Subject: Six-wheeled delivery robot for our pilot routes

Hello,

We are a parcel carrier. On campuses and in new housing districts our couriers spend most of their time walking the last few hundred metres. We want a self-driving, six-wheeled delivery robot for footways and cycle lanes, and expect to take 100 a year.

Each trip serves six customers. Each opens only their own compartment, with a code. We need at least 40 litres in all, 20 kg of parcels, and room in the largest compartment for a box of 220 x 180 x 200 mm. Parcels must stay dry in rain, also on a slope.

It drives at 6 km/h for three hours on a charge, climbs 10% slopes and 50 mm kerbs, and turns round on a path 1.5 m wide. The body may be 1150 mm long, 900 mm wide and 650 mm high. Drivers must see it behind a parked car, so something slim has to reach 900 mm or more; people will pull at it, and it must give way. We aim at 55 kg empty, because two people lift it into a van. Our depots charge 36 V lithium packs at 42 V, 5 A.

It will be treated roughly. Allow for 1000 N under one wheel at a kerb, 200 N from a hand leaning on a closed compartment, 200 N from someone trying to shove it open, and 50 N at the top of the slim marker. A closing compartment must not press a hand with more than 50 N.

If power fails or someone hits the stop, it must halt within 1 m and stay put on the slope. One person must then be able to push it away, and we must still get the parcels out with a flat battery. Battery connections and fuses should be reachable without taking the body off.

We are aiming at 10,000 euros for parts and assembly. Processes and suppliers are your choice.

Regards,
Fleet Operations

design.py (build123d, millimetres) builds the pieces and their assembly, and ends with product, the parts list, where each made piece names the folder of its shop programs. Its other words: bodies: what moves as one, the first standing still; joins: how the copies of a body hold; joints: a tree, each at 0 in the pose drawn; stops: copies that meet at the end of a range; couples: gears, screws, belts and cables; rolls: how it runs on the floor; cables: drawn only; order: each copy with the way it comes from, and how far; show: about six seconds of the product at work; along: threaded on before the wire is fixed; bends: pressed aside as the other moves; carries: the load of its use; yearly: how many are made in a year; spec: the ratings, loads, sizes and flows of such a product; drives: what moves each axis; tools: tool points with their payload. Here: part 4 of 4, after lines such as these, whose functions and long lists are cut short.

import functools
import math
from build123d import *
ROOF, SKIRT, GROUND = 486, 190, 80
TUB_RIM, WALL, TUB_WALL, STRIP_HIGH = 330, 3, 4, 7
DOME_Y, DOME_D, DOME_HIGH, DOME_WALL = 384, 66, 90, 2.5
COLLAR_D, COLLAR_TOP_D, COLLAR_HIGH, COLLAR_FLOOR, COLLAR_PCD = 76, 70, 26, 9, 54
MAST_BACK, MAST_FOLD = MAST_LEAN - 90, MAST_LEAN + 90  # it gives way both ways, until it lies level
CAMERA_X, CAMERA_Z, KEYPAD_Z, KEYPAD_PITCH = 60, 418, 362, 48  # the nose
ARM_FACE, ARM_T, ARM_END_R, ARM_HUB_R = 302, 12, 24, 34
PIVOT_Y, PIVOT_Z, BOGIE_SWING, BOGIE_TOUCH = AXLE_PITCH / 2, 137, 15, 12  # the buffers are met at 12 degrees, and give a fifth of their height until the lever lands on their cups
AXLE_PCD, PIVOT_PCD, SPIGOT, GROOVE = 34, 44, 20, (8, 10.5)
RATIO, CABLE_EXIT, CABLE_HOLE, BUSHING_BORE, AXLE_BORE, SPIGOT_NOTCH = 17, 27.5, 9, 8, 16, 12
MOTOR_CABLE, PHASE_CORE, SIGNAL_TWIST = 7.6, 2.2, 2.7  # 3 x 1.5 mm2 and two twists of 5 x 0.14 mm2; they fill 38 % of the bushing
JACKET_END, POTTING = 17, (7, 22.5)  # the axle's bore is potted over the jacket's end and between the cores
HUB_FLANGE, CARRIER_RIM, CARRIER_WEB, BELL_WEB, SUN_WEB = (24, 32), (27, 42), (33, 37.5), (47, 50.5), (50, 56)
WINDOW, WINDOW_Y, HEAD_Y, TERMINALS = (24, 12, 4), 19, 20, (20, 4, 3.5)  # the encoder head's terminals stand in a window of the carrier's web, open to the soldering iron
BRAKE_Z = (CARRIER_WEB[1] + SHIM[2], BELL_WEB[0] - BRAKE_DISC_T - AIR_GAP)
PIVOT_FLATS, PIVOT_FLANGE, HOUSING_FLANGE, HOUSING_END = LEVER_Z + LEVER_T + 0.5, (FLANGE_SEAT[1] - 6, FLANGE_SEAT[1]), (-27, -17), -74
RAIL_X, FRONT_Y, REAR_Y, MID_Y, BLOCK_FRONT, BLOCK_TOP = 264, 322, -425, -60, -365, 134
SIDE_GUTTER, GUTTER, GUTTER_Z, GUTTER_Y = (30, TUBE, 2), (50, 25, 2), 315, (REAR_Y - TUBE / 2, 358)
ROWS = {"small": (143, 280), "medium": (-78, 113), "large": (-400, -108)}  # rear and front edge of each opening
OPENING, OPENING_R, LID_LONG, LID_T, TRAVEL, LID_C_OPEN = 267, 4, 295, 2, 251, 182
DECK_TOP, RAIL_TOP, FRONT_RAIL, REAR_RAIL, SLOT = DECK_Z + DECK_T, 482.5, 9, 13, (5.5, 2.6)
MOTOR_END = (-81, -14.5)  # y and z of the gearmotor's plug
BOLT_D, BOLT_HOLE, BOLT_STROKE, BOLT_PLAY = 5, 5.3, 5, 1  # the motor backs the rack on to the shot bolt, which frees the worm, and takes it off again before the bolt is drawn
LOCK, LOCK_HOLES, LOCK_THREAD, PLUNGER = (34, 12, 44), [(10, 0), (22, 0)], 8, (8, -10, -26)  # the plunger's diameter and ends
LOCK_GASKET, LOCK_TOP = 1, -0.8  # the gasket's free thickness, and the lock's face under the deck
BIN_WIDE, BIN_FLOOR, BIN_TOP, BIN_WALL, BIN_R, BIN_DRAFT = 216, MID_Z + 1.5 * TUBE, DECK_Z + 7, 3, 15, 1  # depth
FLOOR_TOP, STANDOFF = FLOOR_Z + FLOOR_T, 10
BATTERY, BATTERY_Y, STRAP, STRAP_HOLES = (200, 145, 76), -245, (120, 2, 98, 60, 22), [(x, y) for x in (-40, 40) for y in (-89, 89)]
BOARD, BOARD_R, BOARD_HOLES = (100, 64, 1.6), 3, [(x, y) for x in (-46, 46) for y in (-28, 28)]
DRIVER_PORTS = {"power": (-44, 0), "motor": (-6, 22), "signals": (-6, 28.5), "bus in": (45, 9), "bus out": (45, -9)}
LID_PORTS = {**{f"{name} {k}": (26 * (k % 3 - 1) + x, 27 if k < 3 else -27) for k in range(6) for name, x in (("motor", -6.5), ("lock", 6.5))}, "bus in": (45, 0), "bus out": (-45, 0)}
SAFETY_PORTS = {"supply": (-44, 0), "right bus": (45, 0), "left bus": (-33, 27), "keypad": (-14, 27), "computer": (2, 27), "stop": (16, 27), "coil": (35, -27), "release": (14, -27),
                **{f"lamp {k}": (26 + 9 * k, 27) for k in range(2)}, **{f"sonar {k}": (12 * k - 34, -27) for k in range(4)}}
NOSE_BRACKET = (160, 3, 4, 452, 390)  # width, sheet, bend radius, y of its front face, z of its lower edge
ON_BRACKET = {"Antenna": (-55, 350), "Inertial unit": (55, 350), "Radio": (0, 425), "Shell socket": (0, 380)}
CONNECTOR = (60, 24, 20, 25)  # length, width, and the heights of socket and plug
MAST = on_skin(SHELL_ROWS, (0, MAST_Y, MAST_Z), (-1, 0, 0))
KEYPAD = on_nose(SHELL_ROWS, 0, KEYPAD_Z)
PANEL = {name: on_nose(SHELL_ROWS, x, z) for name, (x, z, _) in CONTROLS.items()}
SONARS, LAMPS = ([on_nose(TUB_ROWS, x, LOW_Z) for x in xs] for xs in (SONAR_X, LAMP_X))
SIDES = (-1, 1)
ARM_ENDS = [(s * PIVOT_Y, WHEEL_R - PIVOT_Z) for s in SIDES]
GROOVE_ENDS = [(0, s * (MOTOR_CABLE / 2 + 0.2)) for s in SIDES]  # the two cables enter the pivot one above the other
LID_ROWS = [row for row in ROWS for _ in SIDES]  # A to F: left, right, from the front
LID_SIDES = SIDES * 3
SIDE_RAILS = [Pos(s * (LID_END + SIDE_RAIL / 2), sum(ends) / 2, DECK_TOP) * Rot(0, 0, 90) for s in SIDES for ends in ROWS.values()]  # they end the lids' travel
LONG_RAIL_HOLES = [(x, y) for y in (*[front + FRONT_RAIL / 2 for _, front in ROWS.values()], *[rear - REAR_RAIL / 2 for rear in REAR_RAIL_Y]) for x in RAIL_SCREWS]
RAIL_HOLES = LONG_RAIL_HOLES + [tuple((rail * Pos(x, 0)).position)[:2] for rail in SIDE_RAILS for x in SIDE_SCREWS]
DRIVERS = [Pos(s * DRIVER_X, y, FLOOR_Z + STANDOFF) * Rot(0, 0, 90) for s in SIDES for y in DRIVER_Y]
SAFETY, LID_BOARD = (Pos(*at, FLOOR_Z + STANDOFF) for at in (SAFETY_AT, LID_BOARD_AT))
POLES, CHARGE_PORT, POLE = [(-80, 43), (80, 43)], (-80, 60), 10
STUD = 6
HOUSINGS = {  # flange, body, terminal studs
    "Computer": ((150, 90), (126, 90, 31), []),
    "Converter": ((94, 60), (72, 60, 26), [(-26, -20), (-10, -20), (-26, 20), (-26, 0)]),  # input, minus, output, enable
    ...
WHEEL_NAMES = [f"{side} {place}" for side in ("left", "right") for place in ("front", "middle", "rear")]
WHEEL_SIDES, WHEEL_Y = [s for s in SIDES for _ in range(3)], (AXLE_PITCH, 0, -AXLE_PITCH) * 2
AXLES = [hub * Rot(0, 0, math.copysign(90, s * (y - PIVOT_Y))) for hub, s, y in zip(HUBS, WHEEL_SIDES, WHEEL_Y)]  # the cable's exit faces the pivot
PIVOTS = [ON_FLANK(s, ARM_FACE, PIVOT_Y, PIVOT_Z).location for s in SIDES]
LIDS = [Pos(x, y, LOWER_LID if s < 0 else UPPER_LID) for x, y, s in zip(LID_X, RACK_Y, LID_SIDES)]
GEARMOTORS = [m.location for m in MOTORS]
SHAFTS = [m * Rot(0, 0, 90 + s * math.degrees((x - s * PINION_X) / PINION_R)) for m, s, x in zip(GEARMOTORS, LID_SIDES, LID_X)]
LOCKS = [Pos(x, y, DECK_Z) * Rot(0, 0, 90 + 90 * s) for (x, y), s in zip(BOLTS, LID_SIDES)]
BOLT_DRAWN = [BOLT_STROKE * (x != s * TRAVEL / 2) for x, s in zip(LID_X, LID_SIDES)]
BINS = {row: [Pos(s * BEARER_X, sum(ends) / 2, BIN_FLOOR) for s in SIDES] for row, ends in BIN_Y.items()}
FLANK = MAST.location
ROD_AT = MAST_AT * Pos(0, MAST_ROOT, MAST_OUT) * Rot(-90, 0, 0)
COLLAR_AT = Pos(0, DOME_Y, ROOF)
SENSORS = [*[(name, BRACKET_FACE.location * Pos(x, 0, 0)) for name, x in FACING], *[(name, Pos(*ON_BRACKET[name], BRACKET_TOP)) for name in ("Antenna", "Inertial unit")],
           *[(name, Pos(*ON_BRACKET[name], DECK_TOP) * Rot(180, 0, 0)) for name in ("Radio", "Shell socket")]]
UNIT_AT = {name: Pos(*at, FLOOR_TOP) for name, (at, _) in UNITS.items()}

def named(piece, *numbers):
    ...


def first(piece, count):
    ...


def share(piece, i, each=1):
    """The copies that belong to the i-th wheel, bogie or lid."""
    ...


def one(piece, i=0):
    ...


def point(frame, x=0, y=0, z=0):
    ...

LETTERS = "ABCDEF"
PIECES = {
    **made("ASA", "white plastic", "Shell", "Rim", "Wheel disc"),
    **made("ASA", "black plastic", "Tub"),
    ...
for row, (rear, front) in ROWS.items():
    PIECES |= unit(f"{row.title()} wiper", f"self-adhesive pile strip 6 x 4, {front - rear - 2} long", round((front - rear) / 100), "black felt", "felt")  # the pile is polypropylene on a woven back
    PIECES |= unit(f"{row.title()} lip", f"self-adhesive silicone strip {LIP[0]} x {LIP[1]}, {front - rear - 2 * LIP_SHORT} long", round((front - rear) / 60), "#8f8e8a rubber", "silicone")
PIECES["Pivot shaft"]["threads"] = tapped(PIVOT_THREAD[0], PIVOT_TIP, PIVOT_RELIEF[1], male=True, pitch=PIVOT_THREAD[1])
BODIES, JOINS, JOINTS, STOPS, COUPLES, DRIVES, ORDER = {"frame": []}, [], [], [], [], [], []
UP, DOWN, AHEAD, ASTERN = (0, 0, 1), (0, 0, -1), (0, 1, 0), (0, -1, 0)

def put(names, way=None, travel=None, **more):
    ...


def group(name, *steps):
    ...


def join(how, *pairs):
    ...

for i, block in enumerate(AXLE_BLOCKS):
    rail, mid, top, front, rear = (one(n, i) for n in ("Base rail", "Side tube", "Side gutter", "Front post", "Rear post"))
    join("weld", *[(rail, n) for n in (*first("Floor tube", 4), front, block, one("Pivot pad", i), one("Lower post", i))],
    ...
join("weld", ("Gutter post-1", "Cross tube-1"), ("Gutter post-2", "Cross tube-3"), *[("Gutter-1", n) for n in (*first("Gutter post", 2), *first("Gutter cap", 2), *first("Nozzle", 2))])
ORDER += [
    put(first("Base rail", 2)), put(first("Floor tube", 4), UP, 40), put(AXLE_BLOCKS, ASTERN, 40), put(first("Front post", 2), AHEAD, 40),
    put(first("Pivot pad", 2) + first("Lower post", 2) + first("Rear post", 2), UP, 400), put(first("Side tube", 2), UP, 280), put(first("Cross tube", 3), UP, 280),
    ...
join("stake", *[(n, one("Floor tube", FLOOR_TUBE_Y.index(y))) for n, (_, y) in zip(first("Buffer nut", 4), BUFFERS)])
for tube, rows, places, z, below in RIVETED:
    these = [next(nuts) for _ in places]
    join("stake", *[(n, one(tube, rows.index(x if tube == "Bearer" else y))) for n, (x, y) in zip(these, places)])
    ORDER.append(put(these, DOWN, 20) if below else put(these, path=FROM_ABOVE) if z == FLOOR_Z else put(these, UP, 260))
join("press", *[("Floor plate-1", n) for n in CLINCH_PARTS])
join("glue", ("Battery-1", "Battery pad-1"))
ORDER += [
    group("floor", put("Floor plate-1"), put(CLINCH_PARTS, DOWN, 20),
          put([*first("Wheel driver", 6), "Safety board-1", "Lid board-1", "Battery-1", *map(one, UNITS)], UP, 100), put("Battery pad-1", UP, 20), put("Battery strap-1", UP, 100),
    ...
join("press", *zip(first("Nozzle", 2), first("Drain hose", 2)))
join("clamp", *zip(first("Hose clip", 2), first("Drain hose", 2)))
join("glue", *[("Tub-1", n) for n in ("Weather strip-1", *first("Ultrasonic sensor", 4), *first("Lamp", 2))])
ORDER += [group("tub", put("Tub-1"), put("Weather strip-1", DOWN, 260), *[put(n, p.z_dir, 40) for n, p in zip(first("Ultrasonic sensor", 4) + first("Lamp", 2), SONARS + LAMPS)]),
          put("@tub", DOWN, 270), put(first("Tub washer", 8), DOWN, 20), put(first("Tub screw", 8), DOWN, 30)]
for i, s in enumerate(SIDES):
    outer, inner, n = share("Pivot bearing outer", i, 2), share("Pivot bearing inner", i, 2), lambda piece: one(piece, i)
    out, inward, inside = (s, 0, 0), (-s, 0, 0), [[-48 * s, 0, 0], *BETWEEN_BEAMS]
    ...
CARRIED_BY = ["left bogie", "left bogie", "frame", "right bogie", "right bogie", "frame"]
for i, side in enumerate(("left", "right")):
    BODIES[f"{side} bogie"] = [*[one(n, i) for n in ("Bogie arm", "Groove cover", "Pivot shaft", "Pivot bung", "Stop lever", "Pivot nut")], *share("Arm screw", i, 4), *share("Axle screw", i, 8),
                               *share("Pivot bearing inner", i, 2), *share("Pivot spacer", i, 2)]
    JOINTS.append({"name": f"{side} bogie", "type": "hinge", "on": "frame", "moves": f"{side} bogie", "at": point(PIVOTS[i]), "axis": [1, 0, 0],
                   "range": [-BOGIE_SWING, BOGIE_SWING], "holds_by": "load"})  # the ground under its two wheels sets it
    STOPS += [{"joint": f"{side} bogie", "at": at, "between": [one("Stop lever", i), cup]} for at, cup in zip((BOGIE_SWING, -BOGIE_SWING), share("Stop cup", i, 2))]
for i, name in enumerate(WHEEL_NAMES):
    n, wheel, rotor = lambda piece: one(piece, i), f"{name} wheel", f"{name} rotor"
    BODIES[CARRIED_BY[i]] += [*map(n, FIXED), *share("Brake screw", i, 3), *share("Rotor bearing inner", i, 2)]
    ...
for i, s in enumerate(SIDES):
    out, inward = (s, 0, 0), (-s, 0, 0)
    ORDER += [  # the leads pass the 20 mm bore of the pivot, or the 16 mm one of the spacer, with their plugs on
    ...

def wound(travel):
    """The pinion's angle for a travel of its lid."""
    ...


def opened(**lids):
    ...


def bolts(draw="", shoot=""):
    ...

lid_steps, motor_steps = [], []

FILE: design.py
for i, (letter, row, s) in enumerate(zip(LETTERS, LID_ROWS, LID_SIDES)):
    name, pinion, plate, toothed = f"lid {letter}", f"pinion {letter}", f"Lid {letter}-1", one("Lower rack" if s < 0 else "Upper rack", i // 2)
    dowels, strips, shaft = share("Rack dowel", i, 2), [one(f"{row.title()} lip", i % 2), *[f"{row.title()} wiper-1"] * (s < 0)], (0, s, 0)
    BODIES[name], BODIES[pinion] = [plate, toothed, *dowels, *strips], [one(n, i) for n in ("Pinion", "Pinion screw", "Lid motor shaft")]
    shut, bolt, lock = -LID_C_OPEN * (letter == "C"), f"bolt {letter}", [one("Lid lock", i), one("Lock bolt", i)]
    unlocked, closed = ({}, {"after": opened(**{letter: 0})}) if shut else ({"after": bolts(draw=letter)}, {})
    BODIES[bolt] = lock[1:]
    JOINTS += [{"name": name, "type": "slide", "on": "frame", "moves": name, "at": point(LIDS[i]), "axis": [-s, 0, 0], "range": [shut, shut + TRAVEL], **unlocked},
               {"name": pinion, "type": "hinge", "on": "frame", "moves": pinion, "at": point(GEARMOTORS[i]), "axis": [0, -s, 0], "range": [wound(shut), wound(shut + TRAVEL)], **unlocked},
               {"name": bolt, "type": "slide", "on": "frame", "moves": bolt, "at": point(LOCKS[i]), "axis": list(DOWN), "range": [-BOLT_DRAWN[i], BOLT_STROKE - BOLT_DRAWN[i]], **closed}]
    STOPS += [{"joint": bolt, "at": at, "between": lock} for at in JOINTS[-1]["range"]]
    STOPS += [{"joint": name, "at": at, "between": [plate, rail]} for at, rail in zip((shut, shut + TRAVEL), named("Side rail", i // 2 + 1, i // 2 + 4)[::-s])]
    COUPLES.append({"follows": name, "drive": pinion, "ratio": 1 / wound(1), "between": [toothed, one("Pinion", i)]})
    DRIVES.append({"joint": pinion, "by": [one("Lid motor", i), one("Lid motor shaft", i)], "rated": 0.6, "peak": 0.8, "speed": 300})  # 0.61 N m/A over 0.07 A idle, and the bridge's 1.36 A: 33 N at the lid
    DRIVES.append({"joint": bolt, "by": lock, "rated": 2, "peak": 2, "speed": 100})
    join("press", *[(toothed, d) for d in dowels])
    join("glue", *[(plate, n) for n in (toothed, *strips)])
    ORDER += [group(name, put(toothed), put(dowels, UP, 15), put(plate, UP, 15), put(strips, UP, 15)),
              group(f"gearmotor {letter}", put(one("Motor bracket", i)), put([one("Lid motor", i), one("Lid motor shaft", i)], path=[[0, -17 * s, 0], [0, 0, -60]]),
                    put(share("Motor screw", i, 4), shaft, 20), put(one("Pinion", i), shaft, 20), put(one("Pinion screw", i), Plane(SHAFTS[i]).x_dir, 60))]
    lid_steps.append(put(f"@{name}", (s, 0, 0), 520))
    motor_steps.append(put(f"@gearmotor {letter}", DOWN, 60))
COAMINGS, APRONS, BIN_COPIES = ([n for row in ROWS for n in first(f"{row.title()} {piece}", 2)] for piece in ("coaming", "apron", "bin"))
join("press", *[("Deck plate-1", n) for n in first("Bracket nut", 12) + first("Chute stud", 12)])
join("weld", *[("Deck plate-1", n) for n in COAMINGS])  # laser welded all round from below, clamped flat, and up the butt
join("press", *zip(COAMINGS, APRONS))
ORDER += [  # the lids' leads and the shell socket's loom are plugged in on the floor before the bins cover it
    put(BIN_COPIES, UP, 260), put(first("Bin washer", 12), UP, 260), put(first("Bin screw", 12), UP, 260),
    group("deck", put("Deck plate-1"), put(COAMINGS, UP, 20), put(first("Bracket nut", 12) + first("Chute stud", 12), UP, 30), put(first("Front rail", 3) + first("Rear rail", 4), UP, 30),
          put(first("Rail screw", len(LONG_RAIL_HOLES)), DOWN, 20), put(first("Lock gasket", 6), DOWN, 20), *[put([one("Lid lock", i), one("Lock bolt", i)], DOWN, 30) for i in range(6)],
          put(first("Lock screw", 12), UP, 40), put(APRONS, UP, 30), *lid_steps, put(first("Side rail", len(SIDE_RAILS)), UP, 30),
          put(first("Rail screw", len(RAIL_HOLES))[len(LONG_RAIL_HOLES):], DOWN, 20), *motor_steps, put(first("Bracket screw", 12), DOWN, 110),
          put(first("Drip chute", 6), DOWN, 110), put(first("Chute nut", 12), DOWN, 15)),
    put("@deck", UP, 140),  # the leads' loops reach the plugs of motors and locks while it hangs above the bins
    group("nose", put("Nose bracket-1"), put([*first("Camera", 2), "Radar-1"], AHEAD, 20), put(["Antenna-1", "Inertial unit-1"], UP, 20), put(first("Sensor screw", 6), ASTERN, 170),
          put(named("Sensor screw", 7, 8, 9, 10), DOWN, 90), put("Radio-1", DOWN, 80), put(named("Sensor screw", 11, 12), UP, 30)),
    put("@nose", UP, 110), put(first("Deck screw", 8), UP, 40),
    put(["Shell socket-1", "Shell plug-1"], path=[[0, 0, -10], [130, 0, 0], [0, 0, 120]]), put(named("Sensor screw", 13, 14), UP, 30),
]

# ---------------------------------------------------------------- shell, dome and mast
OUTWARD, INWARD = tuple(MAST.z_dir), tuple(-MAST.z_dir)
BLOCKS = [*first("Nose block", 2), "Left tail block-1", "Right tail block-1"]
BODIES["mast"] = [*map(one, ("Mast boss", "Boss insert", "Mast stud", "Mast rod", "Mast cap", "Mast washer", "Mast nut"))]
JOINTS.append({"name": "mast", "type": "hinge", "on": "frame", "moves": "mast", "at": point(FLANK), "axis": list(OUTWARD), "range": [MAST_BACK, MAST_FOLD], "holds_by": ["Friction washer-1", "Mast boss-1"]})
STOPS += [{"joint": "mast", "at": at, "between": ["Mast boss-1", "Mast seat-1"]} for at in (MAST_BACK, MAST_FOLD)]
join("glue", *[("Shell-1", n) for n in ("Rim-1", "Mast doubler-1", *BLOCKS, *first("Camera window", 2))], ("Dome-1", "Dome collar-1"), ("Mast rod-1", "Mast boss-1"), ("Mast cap-1", "Mast rod-1"))
join("press", *zip(BLOCKS, first("Block insert", 4)), ("Mast boss-1", "Boss insert-1"))  # the knurled inserts are melted in
ORDER += [
    *[group(f"block {i + 1}", put(block), put(one("Block insert", i), DOWN, 20)) for i, block in enumerate(BLOCKS)],
    group("dome", put("Dome collar-1"), put("Lidar-1", UP, 40), put([*first("Lidar screw", 2), "Collar O-ring-1"], DOWN, 20), put("Dome-1", UP, 90)),
    group("mast", put("Mast boss-1"), put("Boss insert-1", INWARD, 30), put("Mast stud-1", INWARD, 30),
          put("Mast rod-1", ROD_WAY := tuple(Plane(ROD_AT).z_dir), 130), put("Mast cap-1", ROD_WAY, 30)),
    group("shell", put("Shell-1"), put("Rim-1", UP, 30), *[put(f"@block {i + 1}", DOWN, 320) for i in range(4)], put("@dome", UP, 30), put(first("Collar screw", 3), DOWN, 320),
          put("Mast gasket-1", OUTWARD, 30), put("Mast seat-1", OUTWARD, 30), put("Mast doubler-1", INWARD, 40), put("Mast backing-1", INWARD, 40), put(first("Seat screw", 2), INWARD, 40),
          put("Friction washer-1", OUTWARD, 30), put("@mast", OUTWARD, 60), *[put(n, INWARD, 40) for n in first("Disc spring", 2)], put("Mast washer-1", INWARD, 40), put("Mast nut-1", INWARD, 40),
          put([*first("Camera window", 2), "Keypad-1"], KEYPAD.z_dir, 60), put(first("Keypad screw", 4), -KEYPAD.z_dir, 60),
          *[put(one(name), plane.z_dir, 60) for name, plane in PANEL.items()], put("Stop button washer-1", -PANEL["Stop button"].z_dir, 60),
          *[put(f"{name} nut-1", -plane.z_dir, 60) for name, plane in PANEL.items()]),
    put("@shell", UP, 320),  # its plug is joined under the nose bracket while it hangs above
    put(first("Shell washer", 4), DOWN, 400), put(first("Shell screw", 4), DOWN, 400), put(first("Access bung", 4), DOWN, 30),
]
join("press", *[("Tub-1", n) for n in first("Access bung", 4)])


# ---------------------------------------------------------------- cables
def cable(d, finish, *corners, bodies=()):
    """It runs straight from corner to corner and rounds each with a little over three diameters. bodies: those of the first corners."""
    corners, bodies = [Vector(c) for c in corners], [*bodies, *["frame"] * len(corners)]
    ways = [(b - a).normalized() for a, b in zip(corners, corners[1:])]
    through, radius = [(bodies[0], corners[0], ways[0])], 3.2 * d
    for body, corner, u, v in zip(bodies[1:], corners[1:], ways, ways[1:]):
        half = math.radians(u.get_angle(v)) / 2
        bend = [(body, corner - u * radius * math.tan(half), u), (body, corner + v * radius * math.tan(half), v)]
        if half > 0.4:
            bend.insert(1, (body, corner + (v - u).normalized() * radius * (1 / math.cos(half) - 1), (u + v).normalized()))
        for step in bend:
            through += [step] * ((step[1] - through[-1][1]).length > 1)
    through.append((bodies[len(ways)], corners[-1], ways[-1]))
    CABLES.append({"d": d, "finish": finish, "through": [[body, [round(c, 2) for c in at], [round(c, 3) for c in way]] for body, at, way in through]})


def over(end, z):
    return (end[0], end[1], z)


def hop(d, finish, a, b, z, *by):
    """From one upright terminal to another, at one height."""
    cable(d, finish, a, over(a, z), *[over(p, z) for p in by], over(b, z), b)


def port(board, at):
    return point(board, *at, BOARD[2])


def stud(name, k, rise=0):
    _, body, studs = HOUSINGS[name]
    return point(UNIT_AT[name], *studs[k], body[2] + STUD + rise)


def behind(plane, depth, lead=22, x=0):
    """The back of a part in the skin, and the first corner of its cable."""
    return [point(plane.location, x, z=-depth), point(plane.location, x, z=-depth - lead)]


BLACK, RED, ORANGE, GREY, VIOLET = (f"{colour} rubber" for colour in ("black", "#c0281e", "#e0701a", "#808488", "#6a3fa0"))
CABLES = []
MOTOR_LANES, POWER_LANE, BUS_Z = ((110, 172), (124, 163), (205, 168)), (120, 191), 142  # x and z; front, middle and rear wheel
TERMINAL_Z = CARRIER_WEB[0] + TERMINALS[2] - 1
CORES = [*[(PHASE_CORE, k * PHASE_CORE, 1, 3 * k) for k in (-1, 0, 1)], *[(SIGNAL_TWIST, k * SIGNAL_TWIST / 2, -1.4, 7 * k) for k in SIDES]]  # diameter, place in the bundle, x of the terminal
for i, (s, axle, driver) in enumerate(zip(WHEEL_SIDES, AXLES, DRIVERS)):
    body, (lane, z), plug = CARRIED_BY[i], MOTOR_LANES[i % 3], port(driver, DRIVER_PORTS["motor"])
    aside = MOTOR_CABLE / 2 + 0.2 - AXLE_BORE / 2
    cable(PHASE_CORE, "copper", point(axle, 0, 28.5, 28.2), point(axle, 0, 37, 28.2), bodies=[body] * 2)
    cable(1.5, BLACK, point(axle, 9, HEAD_Y, TERMINAL_Z), point(axle, 9.5, HEAD_Y - 4, BRAKE_Z[0]), bodies=[body] * 2)
    for d, x, off, terminal in CORES:
        corners = ((x, aside - off, JACKET_END), (x, aside - off, CABLE_EXIT + off), (x, 13.5, CABLE_EXIT + off), (terminal, HEAD_Y, TERMINAL_Z))
        cable(d, GREY, *[point(axle, *corner) for corner in corners], bodies=[body] * 4)
    jacket = point(axle, 0, aside, JACKET_END)
    if body == "frame":
        end = point(axle, z=lane - ARM_FACE)
        cable(MOTOR_CABLE, BLACK, jacket, point(axle), end, over(end, z), over(plug, z), plug)
    else:
        k, deep = int(s * (WHEEL_Y[i] - PIVOT_Y) > 0), GROOVE[1] - ARM_T - MOTOR_CABLE / 2 - 0.2
        slope = (ARM_ENDS[k][1] - GROOVE_ENDS[k][1]) / ARM_ENDS[k][0]
        bore = [point(PIVOTS[i // 3], x, GROOVE_ENDS[k][1] + slope * x, h) for x, h in ((-5 * SIDES[k], deep), (0, HOUSING_END), (0, lane - ARM_FACE))]
        cable(MOTOR_CABLE, BLACK, jacket, point(axle, 0, aside, MOTOR_CABLE / 2 - ARM_T), *bore, (s * lane, plug[1], z), over(plug, z), plug, bodies=[body] * 4)
    way, inlet = stud("Fuse box", i), port(driver, DRIVER_PORTS["power"])
    if body == "frame":
        hop(6, ORANGE, way, inlet, POWER_LANE[1], *[(s * POWER_LANE[0], BATTERY_Y + y) for y in (85, -55)])
    else:
        hop(6, ORANGE, way, inlet, POWER_LANE[1] - 8)
    outlet = port(DRIVERS[i - 1], DRIVER_PORTS["bus out"]) if i % 3 else port(SAFETY, SAFETY_PORTS["right bus"]) if s > 0 else port(LID_BOARD, LID_PORTS["bus out"])
    inlet = port(driver, DRIVER_PORTS["bus in"])
    hop(4.5, VIOLET, outlet, inlet, *((BUS_Z + 16 * (i % 3 == 1), (outlet[0], inlet[1] + 50)) if i % 3 else (POWER_LANE[1] - 14,)))

MINUS, PLUS = ((x, BATTERY_Y + BATTERY[1] / 2 + POLE, FLOOR_TOP + z) for x, z in POLES)
for finish, a, b, way in ((RED, PLUS, stud("Main fuse", 0, 3), AHEAD), (RED, stud("Main fuse", 1, 3), stud("Contactor", 0, 3), AHEAD),
                          (RED, stud("Contactor", 1, 3), stud("Fuse box", 6, 3), (-1, 0, 0)), (BLACK, MINUS, stud("Fuse box", 7, 3), AHEAD)):
    cable(6, finish, a, Vector(a) + Vector(way) * 12, Vector(b) - Vector(way) * 16, b)
hop(4.5, RED, stud("Main fuse", 1), stud("Converter", 0), 174)
hop(4.5, BLACK, stud("Fuse box", 7), stud("Converter", 1), 166)
hop(6, RED, stud("Converter", 2), stud("Reserve", 0), 175)
hop(3, GREY, stud("Reserve", 2), stud("Converter", 3), 167, (-POWER_LANE[0], -20))
hop(6, RED, stud("Reserve", 1), port(SAFETY, SAFETY_PORTS["supply"]), 175, (0, -20))
hop(4.5, RED, stud("Fuse box", 6), stud("Brake chopper", 0), 174)
hop(4.5, BLACK, stud("Fuse box", 7), stud("Brake chopper", 1), 172)
hop(5, VIOLET, port(SAFETY, SAFETY_PORTS["left bus"]), port(LID_BOARD, LID_PORTS["bus in"]), BUS_Z)
COIL, COIL_END = port(SAFETY, SAFETY_PORTS["coil"]), point(UNIT_AT["Contactor"], HOUSINGS["Contactor"][1][0] / 2, 0, 28)
cable(3, GREY, COIL, over(COIL, COIL_END[2]), *[(POWER_LANE[0], y, COIL_END[2]) for y in (40, COIL_END[1])], COIL_END)
LEAD_LOOP = ((58, GUTTER_Z + 52), (200, GUTTER_Z + 52), (200, BIN_FLOOR + 25), (58, BIN_FLOOR + 25))  # x and z
for k, (motor, row, s) in enumerate(zip(GEARMOTORS, LID_ROWS, LID_SIDES)):  # a drip loop over the gutter, then 280 mm of service loop between the rows of bins
    start, end, z = point(motor, 0, *MOTOR_END), port(LID_BOARD, LID_PORTS[f"motor {k}"]), BIN_FLOOR - 5 - 5 * (k // 2)
    loop = [(s * x, ROWS[row][0] - 10 if s < 0 else ROWS[row][1] + 12, high) for x, high in LEAD_LOOP]
    cable(4, GREY, start, over(start, GUTTER_Z + 16), *loop, over(loop[-1], z), over(end, z), end)
    start, end = point(LOCKS[k], *LOCK_HOLES[1], LOCK_TOP - LOCK[2]), port(LID_BOARD, LID_PORTS[f"lock {k}"])
    loop = [(-s * x, start[1], high) for x, high in LEAD_LOOP[1:]]
    cable(3.5, GREY, start, over(start, loop[0][2]), *loop, over(loop[-1], z), over(end, z), end)

SOCKETS = [[point(UNIT_AT["Computer"], x, end * HOUSINGS["Computer"][1][1] / 2, 17) for x in (-56, -42, -28, -14, 14, 42, 56)] for end in SIDES]  # rear and front
LINK = port(SAFETY, SAFETY_PORTS["computer"])
cable(5, VIOLET, LINK, over(LINK, BUS_Z), (LINK[0], 150, BUS_Z), Vector(SOCKETS[0][-1]) - (0, 20, 0), SOCKETS[0][-1])
TO_COMPUTER = (  # from the left: antenna, camera, radar, radio, camera, inertial unit
    [point(SENSORS[3][1])], behind(Plane(SENSORS[0][1]), 0, 45), behind(Plane(SENSORS[2][1]), 0, 45),
    [point(SENSORS[5][1], 18, 0, 16)], behind(Plane(SENSORS[1][1]), 0, 45), [point(SENSORS[4][1])])
for start, socket in zip(TO_COMPUTER, SOCKETS[1][:2] + SOCKETS[1][3:]):
    cable(4, GREY, *start, *[over(start[-1], CAMERA_Z - 40)] * (abs(start[-1][0] - socket[0]) > 2), (socket[0], start[-1][1], socket[2]), socket)

# Each lead of the shell hangs in a service loop, 450 mm long or more, on its way to the plug; from the socket it goes on to the floor.
LOOP_Z, LIDAR_Z, CONNECTOR_AT = 215, ROOF - 13, Pos(*ON_BRACKET["Shell socket"], DECK_TOP)
LIDAR = [point(COLLAR_AT, z=COLLAR_FLOOR), (0, DOME_Y, LIDAR_Z), (-NOSE_BRACKET[0] / 2 - 15, DOME_Y, LIDAR_Z)]
SHELL_LEADS = (  # diameter, colour, start; side and y at the connector; x and z of the way down; end
    (4, GREY, behind(PANEL["Key switch"], 32, 30), -1, -8, 44, 195, stud("Reserve", 2)),
    (4, GREY, LIDAR, -1, -3, 49, SOCKETS[1][2][2], SOCKETS[1][2]),
    (5, ORANGE, behind(PANEL["Charge socket"], 22), -1, 2.5, 54, 187, stud("Charge guard", 1)),
    (4, GREY, behind(PANEL["Stop button"], 38), 1, -7, 44, 195, port(SAFETY, SAFETY_PORTS["stop"])),
    (4, GREY, behind(PANEL["Release button"], 32, 30), 1, 0, 49, 190, port(SAFETY, SAFETY_PORTS["release"])),
    (4, GREY, behind(KEYPAD, 0, 30), 1, 7, 54, 185, port(SAFETY, SAFETY_PORTS["keypad"])),
    (3, RED, behind(PANEL["Key switch"], 32, 30, 5), -1, 8, 44, 191, stud("Reserve", 3)))
for k, (d, finish, start, s, y, x, z, end) in enumerate(SHELL_LEADS):
    plug = point(CONNECTOR_AT, s * (20 - 7 * (k % 3)), y, -CONNECTOR[2] - CONNECTOR[3])
    socket, corner = (point(CONNECTOR_AT, s * u, y, -CONNECTOR[2] / 2) for u in (CONNECTOR[0] / 2, x))
    cable(d, finish, *start, over(start[-1], LOOP_Z - 6 * (k % 3)), over(plug, LOOP_Z - 6 * (k % 3)), plug)
    cable(d, finish, socket, corner, *([(end[0], corner[1], z)] if z == end[2] else [over(corner, z), over(end, z)]), end)
# The release circuit goes on from the key's tow contact through the stop button's second contact to the release button, along the inside of the nose.
TOW_Y, TOW_Z = 486, TUB_RIM + 18
KEY_OUT, RELEASE_IN = behind(PANEL["Key switch"], 32, 30, -5), behind(PANEL["Release button"], 32, 30, -5)
STOP_IN, STOP_OUT = (behind(PANEL["Stop button"], 38, x=x) for x in (5, -5))
cable(3, RED, *KEY_OUT, over(KEY_OUT[1], TOW_Z), (KEY_OUT[1][0], TOW_Y, TOW_Z), (RELEASE_IN[1][0], TOW_Y, TOW_Z), over(STOP_IN[1], TOW_Z), *STOP_IN[::-1])
cable(3, RED, *STOP_OUT, over(STOP_OUT[1], TOW_Z), over(RELEASE_IN[1], TOW_Z), *RELEASE_IN[::-1])
CHARGED, GUARD = (CHARGE_PORT[0], BATTERY_Y + BATTERY[1] / 2 + POLE, FLOOR_TOP + CHARGE_PORT[1]), stud("Charge guard", 0)
cable(5, ORANGE, CHARGED, Vector(CHARGED) + (0, 20, 0), over(GUARD, CHARGED[2]), GUARD)
for name, planes, depth, low in (("sonar", SONARS, 20, 172), ("lamp", LAMPS, 16, 157)):
    for k, plane in enumerate(planes):
        start, end, z = behind(plane, depth, 12), port(SAFETY, SAFETY_PORTS[f"{name} {k}"]), low + 4 * k
        cable(3, GREY, *start, (start[-1][0] / 1.2, FRONT_Y + 12, z), over(end, z), end)

product = {
    "name": "Six-wheeled delivery robot",
    "yearly": 100,
    "pieces": PIECES,
    "bodies": BODIES,
    "joins": JOINS,
    "joints": JOINTS,
    "stops": STOPS,
    "bends": [[buffer, one("Stop lever", i)] for i in range(2) for buffer in share("Buffer", i, 2)],
    "couples": COUPLES,
    "drives": DRIVES,
    "rolls": {"along": [0, 1, 0], "wheels": [[f"{name} wheel", one("Tyre", i)] for i, name in enumerate(WHEEL_NAMES)]},
    "tools": [{"on": "Medium bin-1", "at": point(BINS["medium"][0], z=BIN_WALL), "payload_kg": 20}],
    "carries": [{"on": first(f"{row.title()} bin", 2), "newtons": newtons} for row, newtons in zip(ROWS, (40, 60, 100))],
    # Rails. 36 V: battery, 40 A main fuse, contactor, fuse box (6 x 15 A), orange twin cables to the six wheel drivers, which share a limit of 38 A.
    #   The brake chopper, behind the contactor, burns what the motors return above 44 V: 120 J in a stop, 105 W on a 10 % descent.
    #   12 V 10 A: converter, fed behind the main fuse, through the reserve to the safety board; its self-resetting fuses feed computer (3 A), lid board (3 A), brakes (4 A), and coil, lamps and sonars (1.5 A).
    #   The key switch enables reserve and converter. When battery, main fuse or converter fails, the reserve works lids and boards; it keeps half its charge for the brakes.
    #   12 V 1 A on each wheel driver (gates) and 3.3 V 0.2 A on each board come from their own regulators; 5 V 2 A from the computer's ports.
    # Wheel motors (7.6 A rated, 12.7 A peak), their Hall sensors, thermistors, encoders and 0.5 A brakes: one wheel driver each, by a black hybrid cable through axle, arm and pivot.
    #   It ends in two plugs: an MR30 (15 A, 30 A peak) for the phases, and a 10-way ZH for the rest.
    #   Each driver reads its current both ways, and a comparator shuts its bridge beyond 15 A, driving or braking.
    # Lid motors (0.66 A at 15 N, 1.05 A rated, limited to 1.36 A; two at a time at most) with their Hall sensors: six H-bridges on the lid board, by grey six-core cables.
    # Lid locks (0.25 A) with their bolt switches: six outputs and inputs on the lid board, by grey four-core cables. The robot drives only while all six report their bolts shot.
    # Cameras, radar, lidar, antenna, inertial unit and radio: the computer, by grey cables down the nose. Keypad, sonars and lamps: the safety board, by grey cables.
    # Stop button: it feeds the lid relay's coil and, through the watchdog relay, those of the contactor (0.25 A) and the brake relay; it takes the 36 V off all wheel drivers and the 12 V off the lid board.
    #   The brakes' supply (3 A, a core of the violet cables) runs through the contacts of lid relay and brake relay; no driver can feed its own brake, so the springs close them whatever the firmware does.
    #   The watchdog relay is held by a monostable, and drops 0.1 s after the controller's pulses end.
    # Release: the reserve's permanent output runs by red leads through the key's tow contact, the stop button's second contact and the release button, and lifts all six brakes (3 A) over another core of the violet cables.
    # The charge socket (42 V 5 A) reaches the battery's own charge port through the charge guard, whose diode keeps the socket's pins dead.
    "cables": CABLES,
    # In service the aprons peel off and the bins lift out through the open lids, which frees battery, fuses, boards and pivot nuts; the shell's screws are reached from below.
    "order": ORDER,
    "show": [
        {"move": opened(C=0), "seconds": 1.2},
        {"move": bolts(shoot="C"), "seconds": 0.1},
        {"light": True, "seconds": 0.2},
        {"move": {"roll": 700}, "seconds": 1.6},
        {"move": bolts(draw="AF"), "seconds": 0.1},
        {"move": opened(A=TRAVEL, F=TRAVEL), "seconds": 1.4},
        {"move": opened(A=0, F=0), "seconds": 1.4},
        {"move": bolts(draw="BDE", shoot="AF"), "seconds": 0.1},
        {"move": opened(B=TRAVEL, E=TRAVEL), "seconds": 1.4},
        {"move": {**opened(D=TRAVEL), "mast": MAST_FOLD}, "seconds": 1.4},
    ],
    # Rain that passes the lids stays on the deck, outside the coamings, and leaves by the chutes, the three gutters, the corner posts and the hoses, under the tub.
    "spec": {"size": [800, 1015, None], "grams": 55000, "volts": 36, "watts": 150, "run_hours": 3,
             "work": [{"drive": "pinion F", "by": "motor", "out": "lid F", "travel": TRAVEL, "newtons": 15, "rated": 600}],
             # A push on the mast's tip; one side's weight on one wheel of a bogie at its stop; a hand that leans on a lid, and one that shoves it against its bolt; a kerb under a wheel
             "loads": [{"on": "Mast cap-1", "newtons": 50, "way": [1, 0, 0]}, {"joint": "left bogie", "newton_metres": 80},
                       {"on": "Lid F-1", "newtons": 200, "way": [0, 0, -1]}, {"on": "Lock bolt-6", "newtons": 200, "way": [-1, 0, 0]}, {"on": "Hub shell-1", "newtons": 1000, "way": [0, 0, 1]}]},
}
